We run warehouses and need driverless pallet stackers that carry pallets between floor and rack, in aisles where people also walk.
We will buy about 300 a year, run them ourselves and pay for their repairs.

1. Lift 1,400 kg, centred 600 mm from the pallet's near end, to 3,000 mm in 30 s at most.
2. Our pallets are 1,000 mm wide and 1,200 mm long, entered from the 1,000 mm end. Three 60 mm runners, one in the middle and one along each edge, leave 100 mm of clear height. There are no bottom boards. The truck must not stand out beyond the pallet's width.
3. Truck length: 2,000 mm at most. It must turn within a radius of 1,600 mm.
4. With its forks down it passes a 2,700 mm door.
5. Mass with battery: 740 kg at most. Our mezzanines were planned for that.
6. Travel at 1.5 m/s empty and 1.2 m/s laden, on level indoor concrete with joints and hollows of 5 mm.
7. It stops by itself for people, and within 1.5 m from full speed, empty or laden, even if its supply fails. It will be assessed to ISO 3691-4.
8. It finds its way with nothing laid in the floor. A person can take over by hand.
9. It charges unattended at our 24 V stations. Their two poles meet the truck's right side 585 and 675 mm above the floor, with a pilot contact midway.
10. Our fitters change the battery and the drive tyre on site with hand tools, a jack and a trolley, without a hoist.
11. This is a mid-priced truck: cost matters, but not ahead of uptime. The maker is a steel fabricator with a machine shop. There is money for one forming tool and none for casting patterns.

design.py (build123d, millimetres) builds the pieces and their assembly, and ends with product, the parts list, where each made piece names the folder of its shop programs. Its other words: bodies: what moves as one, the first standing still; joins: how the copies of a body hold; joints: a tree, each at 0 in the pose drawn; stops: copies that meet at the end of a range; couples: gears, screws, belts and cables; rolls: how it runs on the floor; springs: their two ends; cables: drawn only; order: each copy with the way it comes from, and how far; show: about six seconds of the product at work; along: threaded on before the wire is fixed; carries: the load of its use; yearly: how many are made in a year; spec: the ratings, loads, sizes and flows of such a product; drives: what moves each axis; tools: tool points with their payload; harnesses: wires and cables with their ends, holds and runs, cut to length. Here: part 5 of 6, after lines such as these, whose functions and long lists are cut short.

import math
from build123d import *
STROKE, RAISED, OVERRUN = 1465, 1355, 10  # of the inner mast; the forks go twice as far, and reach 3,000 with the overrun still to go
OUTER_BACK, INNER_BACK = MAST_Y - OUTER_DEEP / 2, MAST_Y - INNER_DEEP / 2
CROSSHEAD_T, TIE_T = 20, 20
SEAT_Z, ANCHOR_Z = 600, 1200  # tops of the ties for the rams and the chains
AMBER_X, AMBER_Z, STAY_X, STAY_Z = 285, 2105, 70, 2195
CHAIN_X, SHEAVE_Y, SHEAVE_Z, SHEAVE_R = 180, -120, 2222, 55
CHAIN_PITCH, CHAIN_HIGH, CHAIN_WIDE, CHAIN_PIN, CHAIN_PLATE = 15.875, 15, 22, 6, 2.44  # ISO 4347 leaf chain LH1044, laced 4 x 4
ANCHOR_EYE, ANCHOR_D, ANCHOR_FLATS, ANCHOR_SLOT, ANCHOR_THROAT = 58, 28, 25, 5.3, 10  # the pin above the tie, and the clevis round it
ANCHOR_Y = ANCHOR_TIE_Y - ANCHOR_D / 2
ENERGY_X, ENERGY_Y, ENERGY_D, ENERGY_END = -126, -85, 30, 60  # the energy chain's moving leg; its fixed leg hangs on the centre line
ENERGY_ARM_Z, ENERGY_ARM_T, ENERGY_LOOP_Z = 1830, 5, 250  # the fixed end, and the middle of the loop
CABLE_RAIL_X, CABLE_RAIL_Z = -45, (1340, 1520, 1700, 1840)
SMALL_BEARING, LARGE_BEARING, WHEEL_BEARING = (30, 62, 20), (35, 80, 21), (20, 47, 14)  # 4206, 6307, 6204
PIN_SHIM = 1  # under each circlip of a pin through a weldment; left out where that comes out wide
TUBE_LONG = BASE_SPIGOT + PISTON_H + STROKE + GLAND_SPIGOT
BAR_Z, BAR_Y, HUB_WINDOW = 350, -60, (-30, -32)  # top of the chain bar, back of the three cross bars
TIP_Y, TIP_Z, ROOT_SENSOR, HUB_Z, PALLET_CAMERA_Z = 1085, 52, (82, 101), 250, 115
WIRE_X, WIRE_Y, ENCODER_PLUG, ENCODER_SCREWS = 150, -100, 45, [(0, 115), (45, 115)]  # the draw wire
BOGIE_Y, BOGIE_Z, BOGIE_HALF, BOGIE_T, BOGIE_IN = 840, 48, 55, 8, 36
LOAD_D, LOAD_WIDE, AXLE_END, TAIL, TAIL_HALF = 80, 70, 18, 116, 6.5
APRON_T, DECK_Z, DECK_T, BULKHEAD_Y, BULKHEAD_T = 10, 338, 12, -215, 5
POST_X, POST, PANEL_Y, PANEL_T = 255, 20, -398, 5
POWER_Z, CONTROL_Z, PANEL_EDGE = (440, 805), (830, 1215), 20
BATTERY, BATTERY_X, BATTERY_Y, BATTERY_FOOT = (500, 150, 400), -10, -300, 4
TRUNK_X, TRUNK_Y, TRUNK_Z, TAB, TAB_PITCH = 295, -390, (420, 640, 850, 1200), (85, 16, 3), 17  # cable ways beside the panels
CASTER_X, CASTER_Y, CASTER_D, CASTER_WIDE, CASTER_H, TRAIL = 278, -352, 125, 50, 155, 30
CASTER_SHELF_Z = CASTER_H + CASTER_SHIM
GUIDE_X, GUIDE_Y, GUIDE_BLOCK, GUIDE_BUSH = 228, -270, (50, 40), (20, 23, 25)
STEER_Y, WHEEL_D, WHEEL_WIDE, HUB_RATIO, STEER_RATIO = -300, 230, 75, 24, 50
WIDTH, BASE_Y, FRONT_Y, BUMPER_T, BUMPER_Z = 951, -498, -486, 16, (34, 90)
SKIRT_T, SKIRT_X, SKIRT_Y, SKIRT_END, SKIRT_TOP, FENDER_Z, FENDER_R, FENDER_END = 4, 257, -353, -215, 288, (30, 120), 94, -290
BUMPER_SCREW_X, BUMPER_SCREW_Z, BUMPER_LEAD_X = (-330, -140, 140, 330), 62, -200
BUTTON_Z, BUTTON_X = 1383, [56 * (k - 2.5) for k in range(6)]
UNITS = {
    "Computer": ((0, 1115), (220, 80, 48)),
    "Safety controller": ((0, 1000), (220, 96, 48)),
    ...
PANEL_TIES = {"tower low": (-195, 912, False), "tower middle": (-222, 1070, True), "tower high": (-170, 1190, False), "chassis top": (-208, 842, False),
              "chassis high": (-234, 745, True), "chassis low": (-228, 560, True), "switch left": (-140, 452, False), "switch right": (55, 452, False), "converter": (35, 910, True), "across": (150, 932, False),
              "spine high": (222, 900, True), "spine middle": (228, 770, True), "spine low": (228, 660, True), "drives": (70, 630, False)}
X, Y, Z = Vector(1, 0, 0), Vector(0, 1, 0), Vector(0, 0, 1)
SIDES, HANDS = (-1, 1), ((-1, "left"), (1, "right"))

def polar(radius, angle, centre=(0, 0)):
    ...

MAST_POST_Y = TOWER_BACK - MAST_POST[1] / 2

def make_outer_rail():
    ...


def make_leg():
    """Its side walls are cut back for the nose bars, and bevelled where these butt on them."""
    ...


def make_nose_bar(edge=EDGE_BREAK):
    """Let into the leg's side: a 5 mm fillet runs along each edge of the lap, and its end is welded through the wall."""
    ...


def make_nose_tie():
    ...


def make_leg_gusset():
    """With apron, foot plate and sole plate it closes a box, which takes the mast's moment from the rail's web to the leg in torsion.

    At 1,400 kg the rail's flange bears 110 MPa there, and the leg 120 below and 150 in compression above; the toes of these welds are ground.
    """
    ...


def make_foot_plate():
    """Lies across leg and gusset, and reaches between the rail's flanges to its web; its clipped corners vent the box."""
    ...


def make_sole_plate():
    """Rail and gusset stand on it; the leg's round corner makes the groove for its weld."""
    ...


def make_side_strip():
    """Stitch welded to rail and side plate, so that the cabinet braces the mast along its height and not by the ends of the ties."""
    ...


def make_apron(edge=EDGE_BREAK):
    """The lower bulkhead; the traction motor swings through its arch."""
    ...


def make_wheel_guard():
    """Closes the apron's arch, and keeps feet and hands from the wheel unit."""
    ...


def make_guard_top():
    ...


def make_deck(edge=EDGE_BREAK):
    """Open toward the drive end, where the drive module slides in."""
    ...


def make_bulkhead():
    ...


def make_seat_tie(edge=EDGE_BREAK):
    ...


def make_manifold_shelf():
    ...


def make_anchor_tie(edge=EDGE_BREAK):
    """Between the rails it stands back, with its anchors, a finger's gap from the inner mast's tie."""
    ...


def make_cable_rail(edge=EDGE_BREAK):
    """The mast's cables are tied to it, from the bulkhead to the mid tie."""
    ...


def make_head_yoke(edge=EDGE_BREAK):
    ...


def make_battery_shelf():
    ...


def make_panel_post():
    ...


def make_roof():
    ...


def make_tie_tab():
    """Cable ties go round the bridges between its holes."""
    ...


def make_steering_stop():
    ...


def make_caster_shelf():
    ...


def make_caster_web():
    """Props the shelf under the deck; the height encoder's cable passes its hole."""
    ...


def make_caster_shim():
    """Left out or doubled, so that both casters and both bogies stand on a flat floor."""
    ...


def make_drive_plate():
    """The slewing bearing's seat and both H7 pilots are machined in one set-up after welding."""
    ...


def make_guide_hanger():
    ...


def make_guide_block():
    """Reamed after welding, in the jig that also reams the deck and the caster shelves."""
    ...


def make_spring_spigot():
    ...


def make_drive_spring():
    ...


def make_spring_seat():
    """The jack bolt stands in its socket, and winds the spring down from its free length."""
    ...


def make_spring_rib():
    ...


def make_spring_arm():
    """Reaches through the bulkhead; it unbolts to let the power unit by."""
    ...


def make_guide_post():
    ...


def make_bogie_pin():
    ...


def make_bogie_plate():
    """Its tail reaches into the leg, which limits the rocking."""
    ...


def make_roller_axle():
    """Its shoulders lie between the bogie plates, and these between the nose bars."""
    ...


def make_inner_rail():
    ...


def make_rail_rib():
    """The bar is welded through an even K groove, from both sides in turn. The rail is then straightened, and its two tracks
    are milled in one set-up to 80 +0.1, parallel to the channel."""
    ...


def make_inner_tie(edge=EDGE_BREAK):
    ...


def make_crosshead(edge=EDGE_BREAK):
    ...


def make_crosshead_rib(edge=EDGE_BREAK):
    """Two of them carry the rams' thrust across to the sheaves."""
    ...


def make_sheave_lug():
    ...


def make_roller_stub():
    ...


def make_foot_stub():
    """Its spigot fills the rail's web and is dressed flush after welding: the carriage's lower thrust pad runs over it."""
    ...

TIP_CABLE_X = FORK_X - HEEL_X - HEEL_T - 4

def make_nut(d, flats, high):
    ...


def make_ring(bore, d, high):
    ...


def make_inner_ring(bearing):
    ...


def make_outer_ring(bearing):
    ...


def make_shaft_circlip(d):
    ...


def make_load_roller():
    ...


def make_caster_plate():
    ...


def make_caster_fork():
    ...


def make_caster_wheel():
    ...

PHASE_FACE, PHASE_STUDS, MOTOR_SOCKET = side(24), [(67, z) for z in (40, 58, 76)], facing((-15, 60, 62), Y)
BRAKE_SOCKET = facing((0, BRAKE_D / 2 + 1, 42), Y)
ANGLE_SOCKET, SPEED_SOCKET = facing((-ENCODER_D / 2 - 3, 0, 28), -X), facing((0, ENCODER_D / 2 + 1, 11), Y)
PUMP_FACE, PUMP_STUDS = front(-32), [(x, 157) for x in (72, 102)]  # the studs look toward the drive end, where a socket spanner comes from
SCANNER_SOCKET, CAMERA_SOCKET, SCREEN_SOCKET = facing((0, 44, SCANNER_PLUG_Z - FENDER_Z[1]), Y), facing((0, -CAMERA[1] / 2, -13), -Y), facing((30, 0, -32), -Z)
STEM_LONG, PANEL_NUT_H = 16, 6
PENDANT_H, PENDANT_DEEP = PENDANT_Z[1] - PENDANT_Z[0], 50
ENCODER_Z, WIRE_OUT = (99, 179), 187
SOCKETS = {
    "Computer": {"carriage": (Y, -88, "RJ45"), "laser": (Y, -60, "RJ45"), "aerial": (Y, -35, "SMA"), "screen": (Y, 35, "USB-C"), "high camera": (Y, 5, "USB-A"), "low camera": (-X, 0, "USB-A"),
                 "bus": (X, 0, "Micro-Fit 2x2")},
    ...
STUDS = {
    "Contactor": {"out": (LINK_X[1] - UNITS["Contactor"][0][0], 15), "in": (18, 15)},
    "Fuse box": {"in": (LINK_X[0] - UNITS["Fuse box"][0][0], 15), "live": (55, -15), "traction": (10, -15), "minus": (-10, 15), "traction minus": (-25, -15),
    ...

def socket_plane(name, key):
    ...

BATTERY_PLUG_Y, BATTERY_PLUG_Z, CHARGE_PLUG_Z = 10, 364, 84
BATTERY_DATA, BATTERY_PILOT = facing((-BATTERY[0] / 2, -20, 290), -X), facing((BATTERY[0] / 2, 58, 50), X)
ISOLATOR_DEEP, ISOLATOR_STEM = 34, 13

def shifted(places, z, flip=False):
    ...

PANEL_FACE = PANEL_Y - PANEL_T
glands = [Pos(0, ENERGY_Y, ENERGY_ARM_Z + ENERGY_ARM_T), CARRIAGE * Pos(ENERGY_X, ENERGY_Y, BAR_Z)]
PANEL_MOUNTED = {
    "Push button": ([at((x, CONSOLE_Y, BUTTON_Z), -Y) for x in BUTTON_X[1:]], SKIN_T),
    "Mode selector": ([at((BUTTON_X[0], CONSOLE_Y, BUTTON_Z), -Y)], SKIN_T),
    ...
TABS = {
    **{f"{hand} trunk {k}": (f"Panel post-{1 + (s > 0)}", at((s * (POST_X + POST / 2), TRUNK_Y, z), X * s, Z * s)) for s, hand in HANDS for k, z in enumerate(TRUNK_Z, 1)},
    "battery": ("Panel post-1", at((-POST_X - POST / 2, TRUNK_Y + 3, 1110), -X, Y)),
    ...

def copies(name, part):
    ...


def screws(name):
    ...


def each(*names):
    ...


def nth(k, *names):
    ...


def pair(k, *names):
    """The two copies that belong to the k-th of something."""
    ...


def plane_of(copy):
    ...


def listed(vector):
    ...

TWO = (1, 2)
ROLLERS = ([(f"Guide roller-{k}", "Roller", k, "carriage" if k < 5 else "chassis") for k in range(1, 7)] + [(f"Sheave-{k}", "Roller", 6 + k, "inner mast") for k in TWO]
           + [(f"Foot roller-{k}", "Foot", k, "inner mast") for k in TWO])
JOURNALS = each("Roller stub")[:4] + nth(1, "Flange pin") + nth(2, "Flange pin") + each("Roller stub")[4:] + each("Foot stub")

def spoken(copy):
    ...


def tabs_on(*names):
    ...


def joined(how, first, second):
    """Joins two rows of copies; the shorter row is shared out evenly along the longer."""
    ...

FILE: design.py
# MAG fillet welds; ram bases, rail ribs, sole plates and the nose bars' ends are welded through their grooves, and the skirt nuts projection welded
WELDS = [
    ("Outer rail", "Apron"), ("Leg", "Apron"), ("Leg gusset", "Leg"), ("Leg gusset", "Outer rail"), ("Nose bar", "Leg"), ("Nose bar", "Nose tie"),
    *((plate, other) for plate in ("Foot plate", "Sole plate") for other in ("Leg", "Outer rail", "Leg gusset", "Apron")), ("Manifold shelf", "Bulkhead"),
    ("Deck", "Apron"), ("Deck", "Outer rail"), ("Steering stop", "Deck"), ("Seat tie", "Outer rail"), ("Anchor tie", "Outer rail"),
    ("Caster shelf", "Apron"), ("Caster web", "Caster shelf"), ("Caster web", "Deck"), ("Spring rib", "Deck"), ("Spring rib", "Seat tie"), ("Spring rib", "Bulkhead"),
    ("Bulkhead", "Deck"), ("Bulkhead", "Seat tie"), ("Bulkhead", "Anchor tie"),
    *((each("Left side plate", "Right side plate"), other) for other in ("Apron", "Deck", "Bulkhead", "Roof", "Caster shelf", "Caster web", "Side strip")), ("Side strip", "Outer rail"),
    ("Battery shelf", "Bulkhead"), ("Battery shelf", "Left side plate"), ("Battery stop", "Bulkhead"), ("Battery stop", ["Panel post-2"]), ("Cable rail", "Bulkhead"), ("Cable rail", "Mid tie"),
    ("Panel post", "Deck"), ("Panel post", "Battery shelf"), ("Panel post", "Roof"), ("Roof", "Bulkhead"), ("Tie tab", [copy for copy, _ in TABS.values()]),
    ("Wheel guard", "Apron"), ("Guard top", "Wheel guard"), ("Skirt nut", each("Left side plate", "Right side plate")), ("Mid tie", "Outer rail"), ("Head yoke", "Outer rail"), ("Head band", "Head yoke"),
    ("Guide hanger", "Drive plate"), ("Guide block", "Guide hanger"), ("Spring spigot", "Drive plate"), ("Ram base", "Ram tube"),
    ("Rail rib", "Inner rail"), ("Foot stub", "Inner rail"), *(([tie], "Inner rail") for tie in each("Inner tie")), (["Inner tie-2"], "Crosshead"), ("Crosshead", "Inner rail"),
    ("Sheave lug", "Crosshead"), ("Crosshead rib", "Crosshead"), (pair(3, "Roller stub"), "Sheave lug"), ("Carriage cheek", "Carriage plate"), (each("Roller stub")[:4], "Carriage cheek"),
    *((bar, other) for bar in ("Chain bar", "Top bar", "Bottom bar") for other in ("Carriage plate", "Carriage cheek")),
    ("Heel plate", "Carriage plate"), ("Heel plate", "Fork"), ("Fork", "Carriage plate"), ("Tip bracket", "Fork"), ("Nose cheek", "Fork"),
    ("Fender", "Scanner shelf"), ("Skirt", "Scanner shelf"), ("Skirt cap", "Skirt"), ("Scanner hood", "Skirt"),
    ("Lid rim", "Lid"), ("Sensor post", "Lid"), ("Console", "Lid"), ("Console top", "Console"), ("Column", "Console top"), ("Column cap", "Column"), ("Column cap", "Sensor post"),
    ("Head floor", "Sensor post"), ("Head wall", "Head floor"), ("Head back", "Head floor"), ("Head pillar", "Head floor"),
]
JOINS = [
    *(join for first, second in WELDS for join in joined("weld", first, second)),
    *joined("press", "Guide bush", "Guide block"),
    *([axle, plate, "glue"] for k in TWO for axle in pair(k, "Roller axle") for plate in pair(k, "Bogie plate")),  # retaining compound that a puller parts
    *joined("press", "Wheel bearing outer", "Load roller"),
    *joined("press", "Wheel bearing inner", "Roller axle"),
    *([f"{kind} bearing outer-{k}", copy, "press"] for copy, kind, k, _ in ROLLERS),
    *([f"{kind} bearing inner-{k}", shaft, "press"] for (_, kind, k, _), shaft in zip(ROLLERS, JOURNALS)),
    *joined("press", "Thrust pad", JOURNALS[:6] + JOURNALS[-2:]),
    *joined("press", each("Crown dowel", "Crown diamond pin"), "Brake cheek"),
    *joined("snap", "Guide ring", "Ram gland"),
    *joined("snap", "Rod seal", "Ram gland"),
    *joined("snap", "Rod wiper", "Ram gland"),
    *joined("glue", "Screen glass", "Screen"),
    *joined("glue", "Pendant magnet", "Pendant"),
    *joined("magnet", "Pendant magnet", "Pendant holder"),
]


def over_sheave(x, low):
    """From an anchor on the chassis up over a sheave and down to the carriage; low is its start above each tie."""
    turn = [["inner mast", [x, *(round(v, 1) for v in polar(SHEAVE_R, a, (SHEAVE_Y, SHEAVE_Z + RAISED)))], [0, *(round(v, 3) for v in polar(1, a - 90))]] for a in range(180, -1, -45)]
    return [["chassis", [x, ANCHOR_Y, ANCHOR_Z + low], [0, 0, 1]], *turn, ["carriage", [x, SHEAVE_Y + SHEAVE_R, BAR_Z + 2 * RAISED + low], [0, 0, -1]]]


# The energy chain hangs in a free loop, which rises half as fast as the carriage, and so keeps pace with the inner mast
ENERGY_LOOP = [["inner mast", [round(x, 1), ENERGY_Y, round(z, 1)], [round(u, 3), 0, round(w, 3)]] for a in range(0, -181, -45)
               for (x, z), (u, w) in [(polar(-ENERGY_X / 2, a, (ENERGY_X / 2, ENERGY_LOOP_Z + RAISED)), polar(1, a - 90))]]
CHAINS = [
    *({"d": CHAIN_HIGH, "finish": "blackened steel", "through": over_sheave(s * CHAIN_X, ANCHOR_EYE + 3 * CHAIN_PITCH)} for s in SIDES),  # leaf chains
    {"d": ENERGY_D, "finish": "black plastic", "through": [["chassis", [0, ENERGY_Y, ENERGY_ARM_Z - ENERGY_END], [0, 0, -1]], *ENERGY_LOOP,
                                                           ["carriage", [ENERGY_X, ENERGY_Y, BAR_Z - TIE_T - ENERGY_END + 2 * RAISED], [0, 0, 1]]]},  # energy chain
    {"d": 1, "finish": "stainless steel", "through": [["chassis", [WIRE_X, WIRE_Y, WIRE_OUT], [0, 0, 1]], ["carriage", [WIRE_X, WIRE_Y, BAR_Z - TIE_T - 14 + 2 * RAISED], [0, 0, 1]]]},  # draw wire
]

# ---- Order of assembly


def put(what, way=None, travel=300):
    step = {"put": [what] if isinstance(what, str) else what}
    if isinstance(way, list):
        return {**step, "path": [listed(move) for move in way]}
    return step if way is None else {**step, "from": listed(way), "travel": travel}


def fit(names, travel=60, sign=1):
    """Puts copies along their own axes: one step for all that look the same way."""
    ways = {}
    for copy in each(names) if isinstance(names, str) else names:
        ways.setdefault(tuple(listed(plane_of(copy).z_dir * sign)), []).append(copy)
    return [put(row, way, travel) for way, row in ways.items()]


def group(name, steps, way, travel=300):
    return [{"group": name, "steps": steps}, put(f"@{name}", way, travel)]


def roller_steps(index, way=None):
    copy, kind, k, _ = ROLLERS[index]
    axis = plane_of(copy).z_dir
    steps = [put(copy), put(nth(k, f"{kind} bearing inner", f"{kind} bearing outer"), axis, 40), put(f"{kind} bore circlip-{k}", axis, 20)]
    return group(spoken(copy), steps, way or axis, 45)


NUTS = dict(zip(each(*PANEL_MOUNTED, "Isolator"), each("Panel nut")))


def panel_steps(*names):
    return [step for name in names for step in (*fit(name, 40), *fit([NUTS[copy] for copy in each(name)], 20))]


def front_panel_steps(*names):
    """Their nuts come in from the fork side, beside the sensor post."""
    return [*fit(each(*names), 40), *(put(NUTS[copy], [Y * 30, X * (100 - plane_of(copy).origin.X), Y * 300]) for copy in each(*names))]


def bogie_steps(k):
    steps = [put(f"Bogie plate-{2 * k - 1}"), put(pair(k, "Roller axle"), X, 30)]
    for n in (2 * k - 1, 2 * k):
        bearings = [put(nth(2 * n - (s < 0), "Wheel bearing inner", "Wheel bearing outer"), X * s, 30) for s in SIDES]
        steps += [put(f"Axle shim-{2 * n - 1}", X, 100), *group(f"load roller {n}", [put(f"Load roller-{n}"), *bearings], X, 100), put(f"Axle shim-{2 * n}", X, 30)]
    return group(f"bogie {k}", [*steps, put(f"Bogie plate-{2 * k}", X, 30)], [Y * 9, Z * 120])


def ram_steps(k):
    rod = group(f"rod {k}", [put(f"Ram rod-{k}"), put(f"Ram piston-{k}", -Z, 40), put(f"Piston screw-{k}", -Z, 60)], Z, 250)
    gland = group(f"gland {k}", [put(f"Ram gland-{k}"), put(f"Guide ring-{k}", Z, 60), put(f"Rod seal-{k}", Z, 30), put(f"Rod wiper-{k}", Z, 30),
                                 put(f"Gland back-up ring-{k}", -Z, 30), put(f"Gland O-ring-{k}", -Z, 30), *fit([f"Bleed plug-{k}"])], Z, TUBE_LONG)
    return group(f"ram {k}", [put(f"Ram tube-{k}"), put(f"Ram base-{k}", -Z, 30), *rod, *gland], Z, 1750)


def top_roller_steps(k):
    clipped = [step for name in ("Roller shaft circlip", "Pad shim", "Thrust pad") for step in fit(nth(4 + k, name))]
    return group(f"top pin {k}", [put(f"Flange pin-{k}"), *roller_steps(3 + k), *clipped], X * SIDES[k - 1], 100)


def anchor_steps(k, way):
    steps = [put(f"Chain anchor-{k}"), put(f"Anchor lock nut-{k}", -Z, 70), put(f"Chain end-{k}", Z, 30), put(f"Chain pin-{k}", X, 40), put(f"Chain pin clip-{k}", Y, 20)]
    return [*group(f"anchor {k}", steps, [Z * 60, way * 150]), *fit([f"Anchor nut-{k}"], 40)]


def energy_steps(k):
    return [*fit([f"Cable gland-{k}"], 30), *fit([f"Energy chain end-{k}"], 30), *fit(pair(k, "Energy chain screw"))]


CHASSIS_STEPS = [
    put("Apron-1"), put("Wheel guard-1", Y), put("Guard top-1", Y), put(each("Outer rail", "Leg"), Y), put(each("Sole plate"), -Z, 20), put(each("Leg gusset"), Y, 900),
    *(put(f"Foot plate-{k}", [Z * 140, X * -s * 50, Y * 300]) for k, s in zip(TWO, SIDES)), put(each("Nose bar"), Y), put(each("Nose tie"), Y),
    *group("deck", [put("Deck-1"), put(each("Steering stop"), -Z, 100)], -Y), put(each("Caster shelf"), -Y), put(each("Caster web"), -Y),
    put(each("Seat tie", "Anchor tie", "Mid tie", "Head yoke"), -Y), put(each("Spring rib", "Head band"), -Y), put("Bulkhead-1", -Y), put(each("Cable rail", "Manifold shelf"), Y),
    put(each("Battery shelf", "Battery stop") + tabs_on("Bulkhead"), -Y),
    *group("left side", [put("Left side plate-1"), *fit(each("Skirt nut")[:4])], -X), *group("right side", [put("Right side plate-1"), *fit(each("Skirt nut")[4:])], X),
    put(each("Side strip") + tabs_on("Head yoke"), Y), put(each("Panel post"), -Y), put(tabs_on("Panel post")[:-1] + tabs_on("Deck"), -Y), put(tabs_on("Panel post")[-1], [X * -40, Y * -300]), put("Roof-1", -Y),
]
WHEEL_UNIT_STEPS = [
    put(each("Hub carrier", "Hub ring", "Hub sun shaft")),
    *group("brake cheek", [put("Brake cheek-1"), put(tabs_on("Brake cheek"), X)], X, 100), *fit("Carrier screw"),
    *fit(each("Crown dowel", "Crown diamond pin"), 30), put("Crown plate-1", Z, 40), *fit("Crown screw"),
    put(each("Brake", "Brake disc"), X, 80), *fit("Brake screw", 90), *fit("Speed encoder", 40), *fit("Speed encoder screw"),
]
MOTOR_STEPS = [put("Motor cheek-1"), put(tabs_on("Motor cheek"), -X), put(each("Traction motor", "Traction rotor"), -X, 70), *fit("Motor screw", 130)]
# A tyre is changed by undoing these steps alone, with the skirt off, the truck jacked and the motor steered toward the drive end
TYRE_STEPS = [put(each("Drive wheel", "Drive tyre"), -X, 100), put(each("Wheel screw"), [X * -80, Z * -200]), *group("motor cheek", MOTOR_STEPS, [X * -55, Z * -200]), *fit("Ear bolt")]
STEERING_STEPS = [
    put(each("Steering reducer", "Steering output", "Steering input")), put("Pinion key-1", plane_of("Pinion key-1").x_dir, 60), put("Steering pinion-1", -Z, 60),
    *fit("Pinion washer"), *fit("Pinion screw"), *fit(["Pinion set screw-1"]), put(each("Steering motor", "Steering rotor"), Z, 50), *fit("Steering motor screw", 150),
]
DRIVE_MODULE_STEPS = [
    put("Drive plate-1"), put(each("Guide hanger"), -Z), put(each("Guide block"), -Z), put(each("Spring spigot"), Z), *fit("Guide bush", 30),
    put(each("Angle encoder", "Angle encoder shaft"), Z, 50), *fit("Angle encoder screw"), put("Encoder pinion-1", -Z, 40), *fit(["Pinion set screw-2"]),
    put(each("Slewing inner ring", "Slewing outer ring"), -Z, 200), *fit("Slewing screw"), put("Slewing gear-1", -Z, 200), *fit("Gear screw"),
    *group("steering drive", STEERING_STEPS, Z, 100), *fit("Reducer screw", 280), *group("wheel unit", WHEEL_UNIT_STEPS, -Z, 200), *fit("Crown bolt", 320), *TYRE_STEPS,
]
SPRING_STEPS = [
    *(step for k in TWO for step in group(f"spring {k}", [put(f"Drive spring-{k}"), put(f"Spring seat-{k}", Z, 30)], [Z * 20, Y * -250])),
    put(each("Spring arm"), Y, 200), *fit("Arm bolt"),
    *(step for k in TWO for step in group(f"jack {k}", [put(f"Jack bolt-{k}"), put(f"Jack nut-{k}", -Z, 100)], Z, 80)),
]
CARRIAGE_STEPS = [
    put("Carriage plate-1"), put(each("Carriage cheek"), -Y), put(each("Chain bar", "Top bar", "Bottom bar"), -Y), *fit(each("Roller stub")[:4], 150), put(each("Heel plate"), Y), put(each("Fork"), Y, 700),
    put(each("Tip bracket", "Nose cheek"), -Z, 100), *(step for k in range(4) for step in roller_steps(k)), *fit(each("Roller shaft circlip")[:4]), *fit(each("Pad shim")[:4]), *fit(each("Thrust pad")[:4]),
    put(each("Tip sensor"), [Y * 20, Z * -80]), *fit("Pallet sensor", 100), put(["Depth camera-3", "Carriage hub-1"], -Y), *fit("Pallet camera screw"), *fit("Hub screw"),
    *fit("Wire eye", 40), *energy_steps(2), *anchor_steps(3, -Y), *anchor_steps(4, -Y),
]
INNER_MAST_STEPS = [
    put("Inner tie-1"), *(step for k, s in zip(TWO, SIDES) for step in group(f"inner rail {k}", [put(f"Inner rail-{k}"), put(pair(k, "Rail rib"), X * s)], Y)),
    *fit("Foot stub"), put("Crosshead-1", Z), put(each("Crosshead rib"), Z), put(each("Sheave lug"), -Y), *fit(pair(3, "Roller stub"), 30), put("Inner tie-2", Y),
    *roller_steps(6, [X * 40, Y * -200]), *roller_steps(7, [X * -40, Y * -200]), *fit(pair(4, "Roller shaft circlip"), 20),
    *roller_steps(8), *roller_steps(9), *fit("Foot shaft circlip"), *fit(pair(4, "Pad shim")), *fit(pair(4, "Thrust pad")), *group("carriage", CARRIAGE_STEPS, -Z, 2000),
]
TOWER_STEPS = [
    put("Lid-1"), put(["Lid rim-1", *tabs_on("Lid")], -Z), put("Sensor post-1", Z), put(tabs_on("Sensor post"), -Y), put("Console-1", -Y), put("Console top-1", -Y), put("Column-1", -Y), put("Column cap-1", -Y),
    put("Head floor-1", Z), put(each("Head pillar", "Head back") + tabs_on("Head floor"), Z), put("Head wall-1", Z), put(each("Screen", "Screen glass"), -Y), *fit("Screen screw", 200),
    put("Depth camera-2", [Y * 32, Z * -350, X * 100, Y * 300]), *fit(pair(2, "Camera screw")), put("Navigation laser-1", [Z * -5, Y * -200]), *fit("Laser screw", 120),
    *front_panel_steps("Push button", "Mode selector"), *panel_steps("Pendant socket", "Green lamp", "Sounder", "Spot lamp"),
    *fit(each("Stop button", "Stop mushroom")), *fit([NUTS[copy] for copy in each("Stop button")]),
]
SKIRT_STEPS = [
    put("Scanner shelf-1"), put("Fender-1", -Z), put("Skirt-1", Z), *(put(f"Scanner hood-{k}", -plane_of(f"Scanner hood-{k}").y_dir) for k in TWO), put("Skirt cap-1", Z),
    put("Bumper-1", -Y), *fit("Bumper screw"), *(put(f"Safety scanner-{k}", -plane_of(f"Safety scanner-{k}").y_dir) for k in TWO), *fit("Scanner screw", 110),
    put("Depth camera-1", Y), *fit(pair(1, "Camera screw")),
]
ORDER = [
    *CHASSIS_STEPS, put(each("Battery runner"), -X, 700), *fit("Runner screw"),
    *(step for k in TWO for step in (*bogie_steps(k), put(f"Bogie pin-{k}", X * SIDES[k - 1], 150))),
    *group("drive module", DRIVE_MODULE_STEPS, -Y, 400), *fit("Guide post", 220), *fit("Pin shim", 20), *fit(each("Bogie circlip", "Post circlip"), 20),
    put(each("Caster shim"), -Z, 50), put(each("Caster plate", "Caster fork", "Caster wheel"), -Z, 50), *fit("Caster screw", 160),
    put(each("Deck grommet"), Z, 30), put("Wall grommet-1", Y, 30), put("Height encoder-1", [Z * 60, Y * 200]), *fit("Encoder screw", 30),
    *ram_steps(1), *ram_steps(2), *(put(f"Ram nut-{k}", [Z * -40, X * -s * 150, Y * 300]) for k, s in zip(TWO, SIDES)), *fit("Burst valve", 120),
    put("Oil manifold-1", -Y), *fit("Manifold screw"), *fit("Hose adapter", 30),
    *group("power unit", [put(each("Valve block", "Oil tank", "Pump motor", "Lowering valve")), *fit("Port adapter")], [Y * -20, X * 114, Y * -300]), *fit("Power unit screw"),
    *SPRING_STEPS, put(each("Ram hose"), [Z * 60, Y * 200]), put("Supply hose-1", -Y), *fit("Steering switch", 80),
    put("Isolator-1", [X * -30, Y * -60, Z * 1]), *fit([NUTS["Isolator-1"]]), *fit("Isolator knob"),
    *group("charging plate", [put(each("Charging block", "Charging contact", "Pilot contact")), *fit(each("Terminal nut")[:3])], X), *fit("Charging screw"),
    put(each("Power panel", "Control panel"), -Y), *fit("Panel screw"), put("Window grommet-1", -Y, 30), put(each(*UNITS, "Board spacer"), -Y), *fit("Unit screw"),
    put(each("IO board", "Copper link", "Pump link"), -Y), *fit(each("Board screw") + each("Terminal nut")[3:]),
    *front_panel_steps("Amber lamp"), *group("tower", TOWER_STEPS, [Z * 40, Y * -400]), *fit("Lid screw"), *fit("Stay washer", 20), *fit("Stay screw"), *fit("Top switch"), *fit("Top switch screw"),
    *group("skirt", SKIRT_STEPS, -Y), *fit("Skirt screw"),
    *group("head top", [put("Head top-1"), *panel_steps("Beacon", "Antenna")], Z, 60), *fit("Head screw"), put("Back cover-1", [Y * 3, X * 600]), *fit("Back cover screw"),
    *anchor_steps(1, Y), *anchor_steps(2, Y), put(each("Spherical washer")[::2], Z, 30), put(each("Conical seat")[::2], Z, 30), *group("inner mast", INNER_MAST_STEPS, Z, 900),
    put(each("Conical seat")[1::2], Z, 30), put(each("Spherical washer")[1::2], Z, 30), *fit("Rod screw"), *top_roller_steps(1), *top_roller_steps(2),
    *fit("Pin screw"), put("Energy chain arm-1", Y), *fit("Chain arm screw"), *energy_steps(1),
    put("Battery-1", -X, 700), *fit("Battery screw"), put("Battery hatch-1", -X), *fit("Hatch screw"),
    put("Cover-1", -Y), *fit("Cover washer"), *fit("Cover screw"), put("Pendant holder-1", -X), *fit("Holder screw"),
    *group("pendant", [put(each("Pendant", "Pendant stop")), put(each("Pendant magnet"), Y, 20)], -Y), put("Pallet-1", Y, 1300),
]



LAMP_NETS = ["GREEN", "SPOT", "LEFT_TURN", "RIGHT_TURN", "BEACON", "SOUND"]
LAMPS = dict(zip(each("Green lamp", "Spot lamp", "Amber lamp", "Beacon", "Sounder"), ["GREEN", "GREEN", "SPOT", *LAMP_NETS[1:]]))
BUTTONS = dict(zip(each("Mode selector", "Push button"), ["AUTO", "START", "PAUSE", "CLEAR", "UP", "DOWN"]))
INPUTS = [*BUTTONS.values(), "TOP", "LEFT_LIMIT", "RIGHT_LIMIT"]
CAN_NODE = ["AUX", "GND", "CANH", "CANL"]
BOARD_PLUGS = {
    "J1": ["+24V", "GND", "CANH", "CANL", "AUX", "SAFE"],
    "J2": [net for name in LAMPS.values() for net in ("AUX", name)],
    "J3": [net for name in BUTTONS.values() for net in ("AUX", name)],
    "J4": ["SAFE", "PUMP", "SAFE", "LOWER"],
    "J5": ["AUX", "GND", "LEFT_LIMIT", "AUX", "GND", "RIGHT_LIMIT", *CAN_NODE],
    "J6": [*CAN_NODE, "AUX", "GND", "TOP"],
}
CORES_IN_TURN = list(enumerate(("brown", "blue", "black", "white", "grey", "pink", "green", "yellow"), 1))
# Pin and core colour at M8 sockets to IEC 61076-2-104: plus, minus and output of a sensor (IEC 60947-5-2); plus, minus, CANH and CANL of a CAN node
M8_SENSOR, M8_CAN = [(1, "brown"), (3, "blue"), (4, "black")], [(1, "brown"), (3, "blue"), (2, "white"), (4, "black")]
STOP_CORES, SCANNER_CORES = ["TEST1", "STOP1", "TEST2", "STOP2"], ["+24V", "GND", "OSSD1", "OSSD2", "WARN1", "WARN2", "LINK_H", "LINK_L"]
SPEED_CORES = ["+24V", "GND", "SIN+", "SIN-", "COS+", "COS-"]
WITH_THE_BATTERY = {"after": "Battery screw-1"}  # the only ends that come off for a change of battery


def end(copy, by, point, out, row=None, **more):
    """An end whose point and ways are given as they lie in its piece."""
    plane = plane_of(copy)
    ways = {key: listed(plane.from_local_coords(way) - plane.origin) for key, way in (("out", out), ("row", row)) if way is not None}
    return {"on": copy, "by": by, "at": listed(plane.from_local_coords(point)), **ways, **more}


def lead(copy, point=(0, 0, -STEM_LONG), out=-Z, **more):
    return end(copy, "lead", point, out, **more)


def terminals(copy):
    return end(copy, "screw", (0, 0, -STEM_LONG), -Z, X, pitch=4)


def plugged(copy, by, plane):
    return end(copy, by, plane.offset(3).origin, plane.z_dir, plane.x_dir, keyed="labels, and the length of each branch")


def plug(unit, key):
    return plugged(f"{unit}-1", SOCKETS[unit][key][2], socket_plane(unit, key))


def stud(unit, key, out, above=0):
    return end(f"{unit}-1", "ring M8", (*STUDS[unit][key], UNITS[unit][1][2] + above), out, Z)


def motor_stud(copy, by, face, point, out):
    return end(copy, by, face.from_local_coords(point), out, face.z_dir)


def battery_plug(z):
    return end("Battery-1", "SB175", (BATTERY[0] / 2 + 3, BATTERY_PLUG_Y, z), X, Y, keyed="housings of different colours", **WITH_THE_BATTERY)


def board_plug(reference):
    return {"board": "IO board-1", "ref": reference}


def tie(copy, point, along):
    return {"tie": copy, "at": listed(point), "along": listed(along)}


def taped(copy, point, along):
    return {"by": "tape", "on": copy, "at": listed(point), "along": listed(along)}


def breakout(point, along):
    return {"at": listed(point), "along": listed(along)}


def panel_ties(*names):
    return {name: tie("Power panel-1" if z < POWER_Z[1] else "Control panel-1", (x, PANEL_FACE - 5, z), Z if upward else X) for name in names for x, z, upward in [PANEL_TIES[name]]}


def tab_tie(name, bridge, off, along=None):
    """A tie at one of a tab's four bridges, off from the tab's middle plane."""
    copy = each("Tie tab")[list(TABS).index(name)]
    return tie(copy, plane_of(copy).from_local_coords((0, off, bridge * TAB_PITCH)), along or plane_of(copy).x_dir)


def trunk_ties(hand, bridge, off, *numbers):
    return {f"trunk {k}": tab_tie(f"{hand} trunk {k}", bridge, off) for k in numbers}


def rail_ties(off, count):
    """Up the cable rail, off from its middle."""
    return {f"rail {k}": tie("Cable rail-1", (CABLE_RAIL_X + off, BULKHEAD_Y + BULKHEAD_T + 3.5, z), Z) for k, z in enumerate(CABLE_RAIL_Z[:count], 1)}


def cable(kind, d, start, finish, nets, first=1, amps=0.3, socket=CORES_IN_TURN):
    """Its cores take the pins in turn from first at the start, and the socket's pins and colours at the finish."""
    cores = [[net, str(k), str(pin), colour, amps] for k, (net, (pin, colour)) in enumerate(zip(nets, socket), first)]
    return {"kind": kind, "d": d, "from": start, "to": finish, "cores": cores}


def ready_made(kind, d, start, finish):
    return {"kind": kind, "d": d, "from": start, "to": finish, "amps": 0.6}


def pairs(start, reference, finishes, size, amps):
    """Two wires from a plug of the board to each of the ends."""
    return [[net, f"{start}.{k + 1}", f"{finishes[k // 2]}.{k % 2 + 1}", f"{size} {'white' if k % 2 else 'red'}", amps] for k, net in enumerate(BOARD_PLUGS[reference])]


def harness(name, after, ends, holds, runs, wires=(), cables=()):
    return {"name": name, "after": after, "ends": ends, "holds": holds, "runs": runs, "wires": list(wires), "cables": list(cables)}


def covered(cover, *via):
    return {"via": list(via), "cover": cover}


def stop_harness(s, hand):
    ends = {"controller": plug("Safety controller", f"{hand} stop"), "stop": terminals(f"Stop button-{1 + (s > 0)}")}
    runs = [["controller", 300, [s * 270, -430, 1060], [s * 312, -405, 1150], "trunk 4", 125, "stop"]]
    cables = [cable("4x0.25 cable", 4.7, "controller", "stop", STOP_CORES)]
    if s < 0:
        ends |= {"manual": plug("Safety controller", "pendant"), "socket": lead("Pendant socket-1")}
        runs += [["manual", 325, [-275, -432, 1040], [-318, -408, 1145], "trunk 4", 145, [-285, -360, 1250], "socket"]]
        cables += [cable("8x0.25 cable", 6.3, "manual", "socket", PENDANT_CORES)]
    return harness(f"Stop {hand}", "@tower", ends, trunk_ties(hand, 3, 5, 4), runs, cables=cables)


def scanner_harness(s, hand):
    ends = {"controller": plug("Safety controller", f"{hand} scanner"), "scanner": plugged(f"Safety scanner-{1 + (s > 0)}", "M12 8", SCANNER_SOCKET)}
    holds = trunk_ties(hand, 1, 5.5 - s, 1, 2, 3)
    runs = [["controller", 260, [s * 260, -428, 965], "trunk 3", 220, "trunk 2", 230, "trunk 1", 250, [s * 288, -385, 344], [s * 284, -345, 265], "scanner"]]
    cables = [cable("8x0.25 screened twisted pair cable", 6.8, "controller", "scanner", SCANNER_CORES)]
    if s < 0:
        ends |= {"input": plug("Safety controller", "bumper"), "edge": lead("Bumper-1", (BUMPER_LEAD_X, BASE_Y, BUMPER_SCREW_Z), Y)}
        holds["shelf"] = taped("Caster shelf-1", (-240, CASTER_Y - 51, CASTER_SHELF_Z + 8), Z)
        runs += [["input", 230, [-250, -428, 945], "trunk 3"], ["trunk 1", 275, [-284, -394, 344], [-250, -405, 260], "shelf", 160, [-225, -440, 135], [-202, -470, 100], "edge"]]
        cables += [cable("2x0.34 cable", 4.6, "edge", "input", ["EDGE1", "EDGE2"], socket=M8_SENSOR)]
    return harness(f"Scanner {hand}", "@skirt", ends, holds, runs, cables=cables)


def fork_harnesses(s, hand):
    k, x, z = 1 + (s > 0), s * TIP_CABLE_X, TIP_Z + 2 * RAISED
    holds = {f"fork {n}": taped(f"Fork-{k}", (x - s, y, z), Y) for n, y in enumerate((60, 490, 920), 1)}
    return [
        harness(f"Fork tip {hand}", "Hub screw-1", {"hub": plug("Carriage hub", f"{hand} tip") | {"fitted_in_place": True}, "sensor": lead(f"Tip sensor-{k}", (0, 0, -14))}, holds,
                [["hub", 310, [s * 122, -32, z + 150], [s * 88, -28, z + 98], [x, -36, z + 12], "fork 1", 445, "fork 2", 445, "fork 3", 195, [x + s * 4, 985, z], "sensor"]],
                cables=[cable("3x0.25 cable", 4.3, "sensor", "hub", ["AUX", "GND", "TIP"], socket=M8_SENSOR)]),
        harness(f"Fork root {hand}", "Hub screw-1", {"hub": plug("Carriage hub", f"{hand} root"), "sensor": lead(f"Pallet sensor-{k}", (0, 0, -14))}, {},
                [["hub", 130, [s * 72, -52, z + 65], "sensor"]], cables=[cable("3x0.25 cable", 4.3, "sensor", "hub", ["AUX", "GND", "PALLET"], socket=M8_SENSOR)]),
    ]


PENDANT_CORES = ["HAND_TEST1", "HAND_STOP1", "HAND_TEST2", "HAND_STOP2", "+24V", "GND", "CANH", "CANL"]
GLAND_UP = [listed(place.position) for place in shifted(glands, 14)]
IN_CHAIN = round(sum(z - ENERGY_LOOP_Z - RAISED for _, _, z in GLAND_UP) - math.pi * ENERGY_X / 2)
ON_THE_BENCH = {"after": "Laser screw-1"}  # tied while the tower still lies apart
BEFORE_THE_TOWER = {"after": "Copper link-1"}
BUS = ["computer", "safety", "board", "steering", "traction"]
LAMP_ENDS, BUTTON_ENDS = [spoken(copy) for copy in LAMPS], [spoken(copy) for copy in BUTTONS]

HARNESSES = [
    harness("Battery", "Copper link-1",
            {"battery": battery_plug(BATTERY_PLUG_Z), "switch in": end("Isolator-1", "ring M8", (0, 18, -ISOLATOR_DEEP), Y, Z),
             "switch out": end("Isolator-1", "ring M8", (0, -18, -ISOLATOR_DEEP), -Y, Z), "contactor": stud("Contactor", "in", X), "minus": stud("Fuse box", "minus", Y)},
            trunk_ties("right", 3, 6.5, 3),
            [["battery", 109, "switch in"], ["battery", 400, [330, -335, 1150], [325, -400, 950], "trunk 3"], ["switch out", 260, [330, -330, 965], "trunk 3"],
             ["trunk 3", 205, [270, -445, 760], "contactor"], ["trunk 3", 425, [255, -450, 795], [40, -452, 812], "minus"]],
            [["B+", "battery.1", "switch in.1", "35 mm2 silicone red", 160], ["LIVE", "switch out.1", "contactor.1", "35 mm2 silicone red", 160],
             ["GND", "battery.2", "minus.1", "35 mm2 silicone black", 160]]),
    harness("Charging", "Copper link-1",
            {"battery": battery_plug(CHARGE_PLUG_Z), "plus": end("Charging contact-2", "ring M8", (0, 0, -21), Y, -Z), "minus": end("Charging contact-1", "ring M8", (0, 0, -21), -X, -Z)}, {},
            [["battery", 265, [340, -275, 850], "plus"], ["battery", 385, [335, -315, 850], [345, -330, 650], "minus"]],
            [["CHARGE", "battery.1", "plus.1", "16 mm2 silicone red", 80], ["GND", "battery.2", "minus.1", "16 mm2 silicone black", 80]]),
    harness("Pilot", "Copper link-1", {"battery": plugged("Battery-1", "M8 3", BATTERY_PILOT) | WITH_THE_BATTERY, "contact": end("Pilot contact-1", "ring M8", (0, 0, -21), X, -Z)},
            {"wall": taped("Bulkhead-1", (325, BULKHEAD_Y - BULKHEAD_T - 2, 750), Z)}, [["battery", 160, "wall", 155, "contact"]], [["PILOT", "battery.1", "contact.1", "0.5 mm2 white", 0.02]]),
    harness("Live feed", "Copper link-1", {"contactor": stud("Contactor", "in", -Y, 3), "fuse": stud("Fuse box", "live", X)}, {},
            [["contactor", 155, [150, -450, 706], "fuse"]], [["LIVE", "contactor.1", "fuse.1", "35 mm2 silicone red", 13]]),
    # The pump's leads are tightened on its studs while the bay is open, and come through the power panel's window as that is fitted
    harness("Pump plus", "Supply hose-1", {"drive": stud("Pump drive", "M+", -Y) | BEFORE_THE_TOWER, "pump": motor_stud("Pump motor-1", "ring M8", PUMP_FACE, PUMP_STUDS[0], -Z)}, {},
            [["drive", 245, [-192, -402, 655], [-162, -335, 690], "pump"]], [["MOTOR+", "drive.1", "pump.1", "25 mm2 silicone red", 120]]),
    harness("Pump minus", "Supply hose-1", {"drive": stud("Pump drive", "M-", -Y) | BEFORE_THE_TOWER, "pump": motor_stud("Pump motor-1", "ring M8", PUMP_FACE, PUMP_STUDS[1], -Z)}, {},
            [["drive", 240, [-163, -402, 660], [-132, -335, 692], "pump"]], [["MOTOR-", "drive.1", "pump.1", "25 mm2 silicone black", 120]]),
    harness("Traction plus", "Copper link-1", {"fuse": stud("Fuse box", "traction", -Y), "drive": stud("Traction drive", "plus", Y)}, {},
            [["fuse", 160, [-2, -452, 630], "drive"]], [["TRACTION+", "fuse.1", "drive.1", "25 mm2 silicone red", 75]]),
    harness("Traction minus", "Copper link-1", {"fuse": stud("Fuse box", "traction minus", -Y), "drive": stud("Traction drive", "minus", Y)}, {},
            [["fuse", 160, [-33, -452, 630], "drive"]], [["GND", "fuse.1", "drive.1", "25 mm2 silicone black", 75]]),
    # Twists along the steering axis, through the slewing ring
    harness("Wheel unit", "Copper link-1",
            {**{phase: stud("Traction drive", phase, Y) for phase in "UVW"}, "encoder": plug("Traction drive", "encoder"), "motor": plugged("Traction motor-1", "M8 6", MOTOR_SOCKET),
             **{f"motor {phase}": motor_stud("Traction motor-1", "ring M6", PHASE_FACE, point, Y) for phase, point in zip("UVW", PHASE_STUDS)}},
            {"axis": tab_tie("axis", 4, 9), "motor side": tab_tie("motor side", 2, -9)},
            [["U", 310, [-135, -402, 642], [-40, -325, 640], "axis"], ["V", 290, [-115, -402, 642], [-35, -328, 636], "axis"], ["W", 270, [-95, -402, 642], [-30, -331, 632], "axis"],
             ["encoder", 235, [-62, -402, 642], [-15, -325, 640], "axis"], ["axis", 375, [-4, STEER_Y, 320], "motor side", 78, "motor"],
             ["motor side", 80, "motor U"], ["motor side", 90, "motor V"], ["motor side", 105, "motor W"]],
            [[phase, f"{phase}.1", f"motor {phase}.1", "10 mm2 silicone orange", 63] for phase in "UVW"],
            [cable("6x0.14 screened robot cable", 5, "encoder", "motor", ["+5V", "0V", "CLOCK+", "CLOCK-", "DATA+", "DATA-"])]),
    harness("Brake", "Copper link-1",
            {"outputs": plug("Safety controller", "brake"), "brake": plugged("Brake-1", "M8 4", BRAKE_SOCKET),
             "controller": plug("Safety controller", "speed"), "encoder": plugged("Speed encoder-1", "M8 6", SPEED_SOCKET)},
            {"axis": tab_tie("axis", 4, -7), "brake side": tab_tie("brake side", 2, -7) | {"after": "Speed encoder screw-1"},
             "panel": taped("Power panel-1", (150, PANEL_Y + 5, 660), X), "trunk 3": tab_tie("right trunk 3", 1, -7)},
            [["axis", 380, [14, STEER_Y, 310], "brake side", 53, "brake"], ["brake side", 105, "encoder"],
             ["axis", 240, [30, -320, 640], "panel", 295, [255, -368, 690], "trunk 3", 260, [270, -440, 945], "controller"], ["trunk 3", 285, [274, -440, 962], "outputs"]],
            cables=[cable("4x0.34 robot cable", 5.2, "outputs", "brake", ["STAGE1+", "STAGE1-", "STAGE2+", "STAGE2-"], amps=0.9),
                    cable("6x0.25 screened robot cable", 5.5, "controller", "encoder", SPEED_CORES, amps=0.1)]),
    harness("Steering angle", "Copper link-1", {"controller": plug("Safety controller", "angle"), "encoder": plugged("Angle encoder-1", "M12 8", ANGLE_SOCKET)},
            trunk_ties("left", 3, 5, 2, 3) | {"deck": tab_tie("angle", 2, -4.5)},
            [["controller", 285, [-290, -440, 955], "trunk 3", 220, "trunk 2", 300, [-312, -424, 440], "deck", 240, [-140, -440, 396], "encoder"]],
            cables=[cable("6x0.25 screened robot cable", 5.5, "controller", "encoder", ["+24V", "GND", "ANGLE_CLOCK+", "ANGLE_CLOCK-", "ANGLE_DATA+", "ANGLE_DATA-"], amps=0.1)]),
    harness("Steering supply", "Copper link-1", {"fuse": plug("Fuse box", "steering"), "drive": plug("Steering drive", "supply")}, {}, [["fuse", 100, "drive"]],
            [["STEERING+", "fuse.1", "drive.1", "2.5 mm2 silicone red", 20], ["GND", "fuse.2", "drive.2", "2.5 mm2 silicone black", 20]]),

    harness("Steering motor", "Copper link-1", {"phases": plug("Steering drive", "motor"), "encoder": plug("Steering drive", "encoder"), "motor": lead("Steering motor-1", (38, 0, 96), X)},
            {"post": tab_tie("steering", 1, -7)},
            [["phases", 250, [150, -420, 415], [215, -372, 405], "post"], ["encoder", 215, [170, -420, 425], [218, -374, 415], "post"], ["post", 165, [245, -325, 545], "motor"]],
            [[f"STEER_{phase}", f"phases.{k + 1}", f"motor.{7 + k}", "2.5 mm2 silicone orange", 20] for k, phase in enumerate("UVW")],
            [cable("6x0.14 screened cable", 5, "encoder", "motor", ["+5V", "0V", "CLOCK+", "CLOCK-", "DATA+", "DATA-"])]),
    harness("Control supply", "Copper link-1", {"fuse": plug("Fuse box", "control"), "converter": plug("Converter", "supply")}, {},
            [covered("grey braid", "fuse", 230, [100, -425, 818], [205, -425, 830], "converter")],
            [[net, f"fuse.{k}", f"converter.{k}", f"AWG16 {colour}", 8] for k, (net, colour) in enumerate((("CONTROL+", "red"), ("GND", "black"), ("STABLE+", "orange"), ("GND", "black")), 1)]),
    harness("Bus", "Copper link-1",
            {"supply": plug("Fuse box", "ways"), "computer": plug("Computer", "bus"), "safety": plug("Safety controller", "bus"), "outputs": plug("Safety controller", "outputs"),
             "board": board_plug("J1"), "coil": plug("Contactor", "coil"), "steering": plug("Steering drive", "control"), "traction": plug("Traction drive", "control")},
            panel_ties("converter", "across", "spine high", "spine middle", "spine low", "drives") | {"fan": breakout((195, -412, 945), Z)},
            [["supply", 135, "converter"], covered("grey braid", "board", 230, [-70, -448, 828], [0, -430, 840], "converter"), ["converter", 130, [65, -410, 932], "across", 50, "fan"],
             ["fan", 85, "outputs"], ["fan", 130, [175, -420, 1005], "safety"], covered("grey braid", "fan", 230, [185, -420, 1090], "computer"),
             ["across", 100, "spine high", 135, "spine middle", 115, "spine low", 185, "drives", 90, "traction"], ["spine middle", 70, "coil"], ["spine low", 120, [175, -425, 632], "steering"]],
            [*([net, f"supply.{k + 1 + 3 * pin}", f"{name}.{1 + pin}", f"AWG20 {colour}", 2.8] for k, name in enumerate(BUS[:3]) for pin, (net, colour) in enumerate((("+24V", "red"), ("GND", "black")))),
             *([net, f"{a}.{pin}", f"{b}.{pin}", f"AWG24 {colour}", 0.1] for a, b in zip(BUS, BUS[1:]) for net, pin, colour in (("CANH", 3, "yellow"), ("CANL", 4, "green"))),
             *([f"STO{pin}", f"outputs.{first + pin}", f"{name}.{pin}", "AWG24 violet", 0.1] for name, first in (("steering", 3), ("traction", 5)) for pin in TWO),
             *(["KEY", f"supply.{7 + k}", f"{name}.5", "AWG22 brown", 0.3] for k, name in enumerate(BUS[3:])),
             ["AUX", "outputs.8", "board.5", "AWG22 red", 1.4], ["SAFE", "outputs.1", "board.6", "AWG22 orange", 1.4],
             ["COIL+", "outputs.2", "coil.1", "AWG22 orange", 0.6], ["COIL-", "outputs.3", "coil.2", "AWG22 blue", 0.6]]),
    harness("Chassis", "Copper link-1",
            {"valves": board_plug("J4"), "sensors": board_plug("J5"), "pump": plug("Pump drive", "control"), "valve": end("Lowering valve-1", "Superseal 2", (-93, -25, 32), Z),
             **{hand: end(f"Steering switch-{k}", "M8 3", (0, 0, 12), Z) for k, (_, hand) in zip(TWO, HANDS)}, "height": end("Height encoder-1", "M8 4", (ENCODER_PLUG, 0, 150), -Y)},
            panel_ties("chassis top", "chassis high", "chassis low", "switch left", "switch right") | trunk_ties("right", 2, 4, 1)
            | {"deck": taped("Deck-1", (TRUNK_X + 15, -245, DECK_Z - 3), Y),
               "apron": taped("Apron-1", (WIRE_X + ENCODER_PLUG, OUTER_BACK - APRON_T - 3, 270), Z)},
            [["valves", 100, [-160, -440, 835], "chassis top"], ["sensors", 185, [-125, -462, 860], "chassis top"], ["chassis top", 90, "pump"], ["chassis top", 115, "chassis high"],
             ["chassis high", 340, [-228, -422, 670], [-210, -398, 645], [-255, -362, 700], [-310, -335, 715], "valve"],
             ["chassis high", 195, [-236, -410, 650], "chassis low", 180, [-205, -410, 462], "switch left", 205, "switch right"], ["switch left", 100, "left"], ["switch right", 100, "right"],
             ["switch right", 300, [240, -412, 475], [290, -408, 465], "trunk 1", 250, [298, -388, 344], [308, -345, 308], [310, -301, 312], "deck", 185, [270, -190, 325], "apron", 145, [195, -205, 185], "height"]],
            pairs("valves", "J4", ["pump", "valve"], "AWG22", 0.8),
            [cable("3x0.25 cable", 4.3, "sensors", "left", BOARD_PLUGS["J5"][:3], socket=M8_SENSOR), cable("3x0.25 cable", 4.3, "sensors", "right", BOARD_PLUGS["J5"][3:6], 4, socket=M8_SENSOR),
             cable("4x0.25 twisted pair cable", 4.7, "sensors", "height", CAN_NODE, 7, socket=M8_CAN)]),
    harness("Tower", "@tower",
            {"lamps": board_plug("J2") | {"fitted_in_place": True}, "buttons": board_plug("J3"), "mode": plug("Safety controller", "mode"), **{spoken(copy): terminals(copy) for copy in (*LAMPS, *BUTTONS)}},
            panel_ties("tower low", "tower middle", "tower high")
            | {"roof": tab_tie("left roof", 3, -6.5) | ON_THE_BENCH, "console": breakout((-30, -345, 1340), Z), "head": breakout((-8, MAST_POST_Y - 2, 2170), Z),
               "band": breakout((30, -218, STAY_Z), Y)}
            | {f"{name} {k}": tab_tie(f"{hand} {name}", 3, -3.5) for k, (_, hand) in zip(TWO, HANDS) for name in ("head", "yoke")},
            [["lamps", 100, [-155, -445, 912], "tower low"], ["buttons", 195, [-105, -458, 918], [-160, -445, 920], "tower low"],
             covered("grey braid", "tower low", 180, [-222, -410, 945], "tower middle", 160, [-218, -410, 1160], "tower high"),
             covered("grey braid", "tower high", 145, [-100, -420, 1228], "roof", 1065, [-76, -345, 1259], [-22, -275, 1270], [-12, MAST_POST_Y, 1320], [-12, MAST_POST_Y, 1400], [-8, MAST_POST_Y, 2100], "head"),
             ["mode", 130, [-205, -435, 1025], "tower middle"], covered("grey braid", "tower high", 250, [-118, -412, 1228], [-100, -365, 1280], "console"),
             *(["console", round(math.hypot(x + 30, 70)) + 25, [x, -382, BUTTON_Z - 3], name] for x, name in zip(BUTTON_X, BUTTON_ENDS)),
             ["head", 110, "head 1"], ["head", 120, "head 2"], ["head", 170, [-30, -330, 2205], "sounder 1"], ["head", 120, [-20, -300, 2205], "beacon 1"], ["head", 65, "band"],
             ["band", 305, "yoke 1"], ["band", 240, "yoke 2"],
             *(run for k, s in zip(TWO, SIDES) for run in ([f"head {k}", 115, f"green lamp {k}"], [f"head {k}", 90, f"spot lamp {k}"], [f"yoke {k}", 90, [s * 284, -196, 2140], f"amber lamp {k}"]))],
            pairs("lamps", "J2", LAMP_ENDS, "AWG24", 0.15) + pairs("buttons", "J3", BUTTON_ENDS, "AWG24", 0.01)
            + [[net, f"mode.{k}", f"{BUTTON_ENDS[0]}.{2 + k}", "AWG24 yellow", 0.01] for k, net in enumerate(("MODE_TEST1", "MODE1", "MODE_TEST2", "MODE2"), 1)]),
    harness("Battery data and top switch", "Top switch screw-1",
            {"board": board_plug("J6") | {"fitted_in_place": True}, "battery": plugged("Battery-1", "M8 4", BATTERY_DATA) | WITH_THE_BATTERY, "top": end("Top switch-1", "M8 3", (0, 13, 14), Y)},
            {"fork": breakout((-215, -458, 1050), Z), "post": tab_tie("battery", 3, 4.5), "trunk 4": tab_tie("left trunk 4", 1, 4), "over": tab_tie("mast", 2, 4) | BEFORE_THE_TOWER} | rail_ties(3.5, 2),
            [["board", 285, [-80, -457, 875], [-140, -456, 900], [-195, -455, 960], "fork", 170, [-290, -440, 1110], "post", 85, "battery"],
             ["fork", 190, [-270, -415, 1150], "trunk 4", 140, [-245, -428, 1252], "over", 335, [-118, -218, 1268], [-70, -190, 1295], "rail 1", 185, "rail 2", 215, "top"]],
            cables=[cable("4x0.25 twisted pair cable", 4.7, "board", "battery", CAN_NODE, socket=M8_CAN),
                    cable("3x0.25 cable", 4.3, "board", "top", BOARD_PLUGS["J6"][4:], 5, socket=M8_SENSOR)]),
    harness("Mast", "Energy chain screw-1", {"computer": plug("Computer", "carriage") | {"fitted_in_place": True}, "hub": plug("Carriage hub", "mast") | {"fitted_in_place": True}},
            {"over": tab_tie("mast", 4, 5) | BEFORE_THE_TOWER} | rail_ties(-3, 4) | {f"gland {k}": {"by": f"Cable gland-{k}", "at": point, "along": [0, 0, -1]} for k, point in zip(TWO, GLAND_UP)},
            [["computer", 175, [-135, -445, 1250], "over", 335, [-124, -218, 1256], [-85, -180, 1285], "rail 1", 185, "rail 2", 185, "rail 3", 145, "rail 4", 230, [-25, -145, 1915], "gland 1"],
             {"via": ["gland 1", IN_CHAIN, *(point for _, point, _ in ENERGY_LOOP), "gland 2"], "chain": True}, ["gland 2", 245, [-80, -58, 435 + 2 * RAISED], "hub"]],
            cables=[ready_made("Cat6 drag chain cable with power over Ethernet", 6, "computer", "hub")]),
    harness("Head data", "@tower",
            {"network": plug("Computer", "laser"), "radio": plug("Computer", "aerial"), "laser": plugged("Navigation laser-1", "M12 8", Plane.XY), "antenna": lead("Antenna-1")},
            {"roof": tab_tie("right roof", 3, -6) | ON_THE_BENCH, "head": breakout((8, MAST_POST_Y - 2, 2165), Z)},
            [["network", 110, "roof"], ["radio", 115, "roof"], ["roof", 1055, [0, -280, 1265], [10, MAST_POST_Y, 1320], [8, MAST_POST_Y, 2100], "head"],
             ["head", 160, [10, -295, 2238], "laser"], ["head", 115, "antenna"]],
            cables=[ready_made("Cat6 cable with power over Ethernet", 6, "network", "laser"), ready_made("coax", 2.8, "radio", "antenna")]),
    harness("Screen", "@tower", {"computer": plug("Computer", "screen"), "screen": plugged("Screen-1", "USB-C", SCREEN_SOCKET)},
            {"post": tab_tie("console", 3, -4)},
            [["computer", 315, [38, -410, 1240], [35, -330, 1313], "post", 135, "screen"]], cables=[ready_made("USB cable", 4.5, "computer", "screen")]),
    harness("High camera", "@tower", {"computer": plug("Computer", "high camera"), "camera": lead("Depth camera-2", CAMERA_SOCKET.offset(3).origin, -Y)},
            {"post": tab_tie("console", 2, 4)},
            [["computer", 315, [15, -415, 1250], [10, -340, 1313], "post", 430, [0, -318, 1669], "camera"]], cables=[ready_made("USB cable", 4, "computer", "camera")]),
    harness("Low camera", "@skirt", {"computer": plug("Computer", "low camera"), "camera": plugged("Depth camera-1", "USB-C", CAMERA_SOCKET)},
            trunk_ties("left", 2, 4, 1, 2, 3) | {"skirt": taped("Skirt-1", (-90, BASE_Y + SKIRT_T + 3, 215), X)},
            [["computer", 385, [-240, -442, 1090], [-300, -425, 960], "trunk 3", 220, "trunk 2", 230, "trunk 1", 360, [-295, -398, 344], [-245, -430, 285], [-160, -482, 225], "skirt", 110, [-25, -484, 207], "camera"]],
            cables=[ready_made("USB cable", 4, "computer", "camera")]),
    harness("Pallet camera", "Hub screw-1", {"hub": plug("Carriage hub", "camera"), "camera": plugged("Depth camera-3", "USB-C", CAMERA_SOCKET)}, {},
            [["hub", 50, "camera"]], cables=[ready_made("USB cable", 4, "hub", "camera")]),
    *(item for s, hand in HANDS for item in (stop_harness(s, hand), scanner_harness(s, hand), *fork_harnesses(s, hand))),
    harness("Pendant", "@pendant", {"plug": lead("Pendant socket-1", (-12, -82, 15), -Y), "pendant": lead("Pendant-1", (0, -14, PENDANT_DEEP / 2), -Y)}, {},
            [["plug", 840, [-260, -478, 1320], [-270, -486, 1250], [-325, -475, 941], [-360, -465, 810], [-394, -430, 740], [-425, -360, 740], "pendant"]],
            cables=[cable("8x0.5 black rubber cable", 9, "plug", "pendant", PENDANT_CORES)]),
]

if __name__ == "__main__":
    assembly = Compound(children=[
        *copies("Outer rail", make_outer_rail()),  # Outer rail
        *copies("Leg", make_leg()),  # Leg
        *copies("Nose bar", make_nose_bar()),  # Nose bar
        *copies("Nose tie", make_nose_tie()),  # Nose tie
        *copies("Leg gusset", make_leg_gusset()),  # Leg gusset
        *copies("Foot plate", make_foot_plate()),  # Foot plate
        *copies("Sole plate", make_sole_plate()),  # Sole plate
        *copies("Side strip", make_side_strip()),  # Side strip
        *copies("Apron", make_apron()),  # Apron
        *copies("Wheel guard", make_wheel_guard()),  # Wheel guard
        *copies("Guard top", make_guard_top()),  # Guard top
        *copies("Deck", make_deck()),  # Deck
        *copies("Bulkhead", make_bulkhead()),  # Bulkhead
        *copies("Seat tie", make_seat_tie()),  # Seat tie
        *copies("Manifold shelf", make_manifold_shelf()),  # Manifold shelf
        *copies("Anchor tie", make_anchor_tie()),  # Anchor tie
        *copies("Head yoke", make_head_yoke()),  # Head yoke
        *copies("Battery shelf", make_battery_shelf()),  # Battery shelf
        *copies("Panel post", make_panel_post()),  # Panel post
        *copies("Roof", make_roof()),  # Roof
        *copies("Tie tab", make_tie_tab()),  # Tie tab
        *copies("Steering stop", make_steering_stop()),  # Steering stop
        *copies("Cable rail", make_cable_rail()),  # Cable rail
        *copies("Caster shelf", make_caster_shelf()),  # Caster shelf
        *copies("Caster web", make_caster_web()),  # Caster web
        *copies("Caster shim", make_caster_shim()),  # Caster shim
        *copies("Drive plate", make_drive_plate()),  # Drive plate
        *copies("Guide hanger", make_guide_hanger()),  # Guide hanger
        *copies("Guide block", make_guide_block()),  # Guide block
        *copies("Guide bush", make_ring(*GUIDE_BUSH)),  # Guide bush
        *copies("Guide post", make_guide_post()),  # Guide post
        *copies("Pin shim", make_ring(20, 28, PIN_SHIM)),  # Pin shim
        *copies("Post circlip", make_shaft_circlip(GUIDE_BUSH[0])),  # Post circlip
        *copies("Spring spigot", make_spring_spigot()),  # Spring spigot
        *copies("Drive spring", make_drive_spring()),  # Drive spring
        *copies("Spring seat", make_spring_seat()),  # Spring seat
        *copies("Spring rib", make_spring_rib()),  # Spring rib
        *copies("Spring arm", make_spring_arm()),  # Spring arm
        *screws("Arm bolt"),  # Arm bolt
        *screws("Jack bolt"),  # Jack bolt
        *copies("Jack nut", make_nut(12, 18, 10.8)),  # Jack nut
        *copies("Caster plate", make_caster_plate()),  # Caster plate
        *copies("Caster fork", make_caster_fork()),  # Caster fork
        *copies("Caster wheel", make_caster_wheel()),  # Caster wheel
        *screws("Caster screw"),  # Caster screw
        *copies("Bogie plate", make_bogie_plate()),  # Bogie plate
        *copies("Bogie pin", make_bogie_pin()),  # Bogie pin
        *copies("Bogie circlip", make_shaft_circlip(WHEEL_BEARING[0])),  # Bogie circlip
        *copies("Roller axle", make_roller_axle()),  # Roller axle
        *copies("Load roller", make_load_roller()),  # Load roller
        *copies("Wheel bearing inner", make_inner_ring(WHEEL_BEARING)),  # Wheel bearing inner
        *copies("Wheel bearing outer", make_outer_ring(WHEEL_BEARING)),  # Wheel bearing outer
        *copies("Axle shim", make_ring(20.2, 28, BOGIE_IN - LOAD_WIDE / 2)),  # Axle shim
        *copies("Inner rail", make_inner_rail()),  # Inner rail
        *copies("Rail rib", make_rail_rib()),  # Rail rib
        *copies("Inner tie", make_inner_tie()),  # Inner tie
        *copies("Crosshead", make_crosshead()),  # Crosshead
        *copies("Crosshead rib", make_crosshead_rib()),  # Crosshead rib
        *copies("Sheave lug", make_sheave_lug()),  # Sheave lug
        *copies("Roller stub", make_roller_stub()),  # Roller stub
        *copies("Foot stub", make_foot_stub()),  # Foot stub
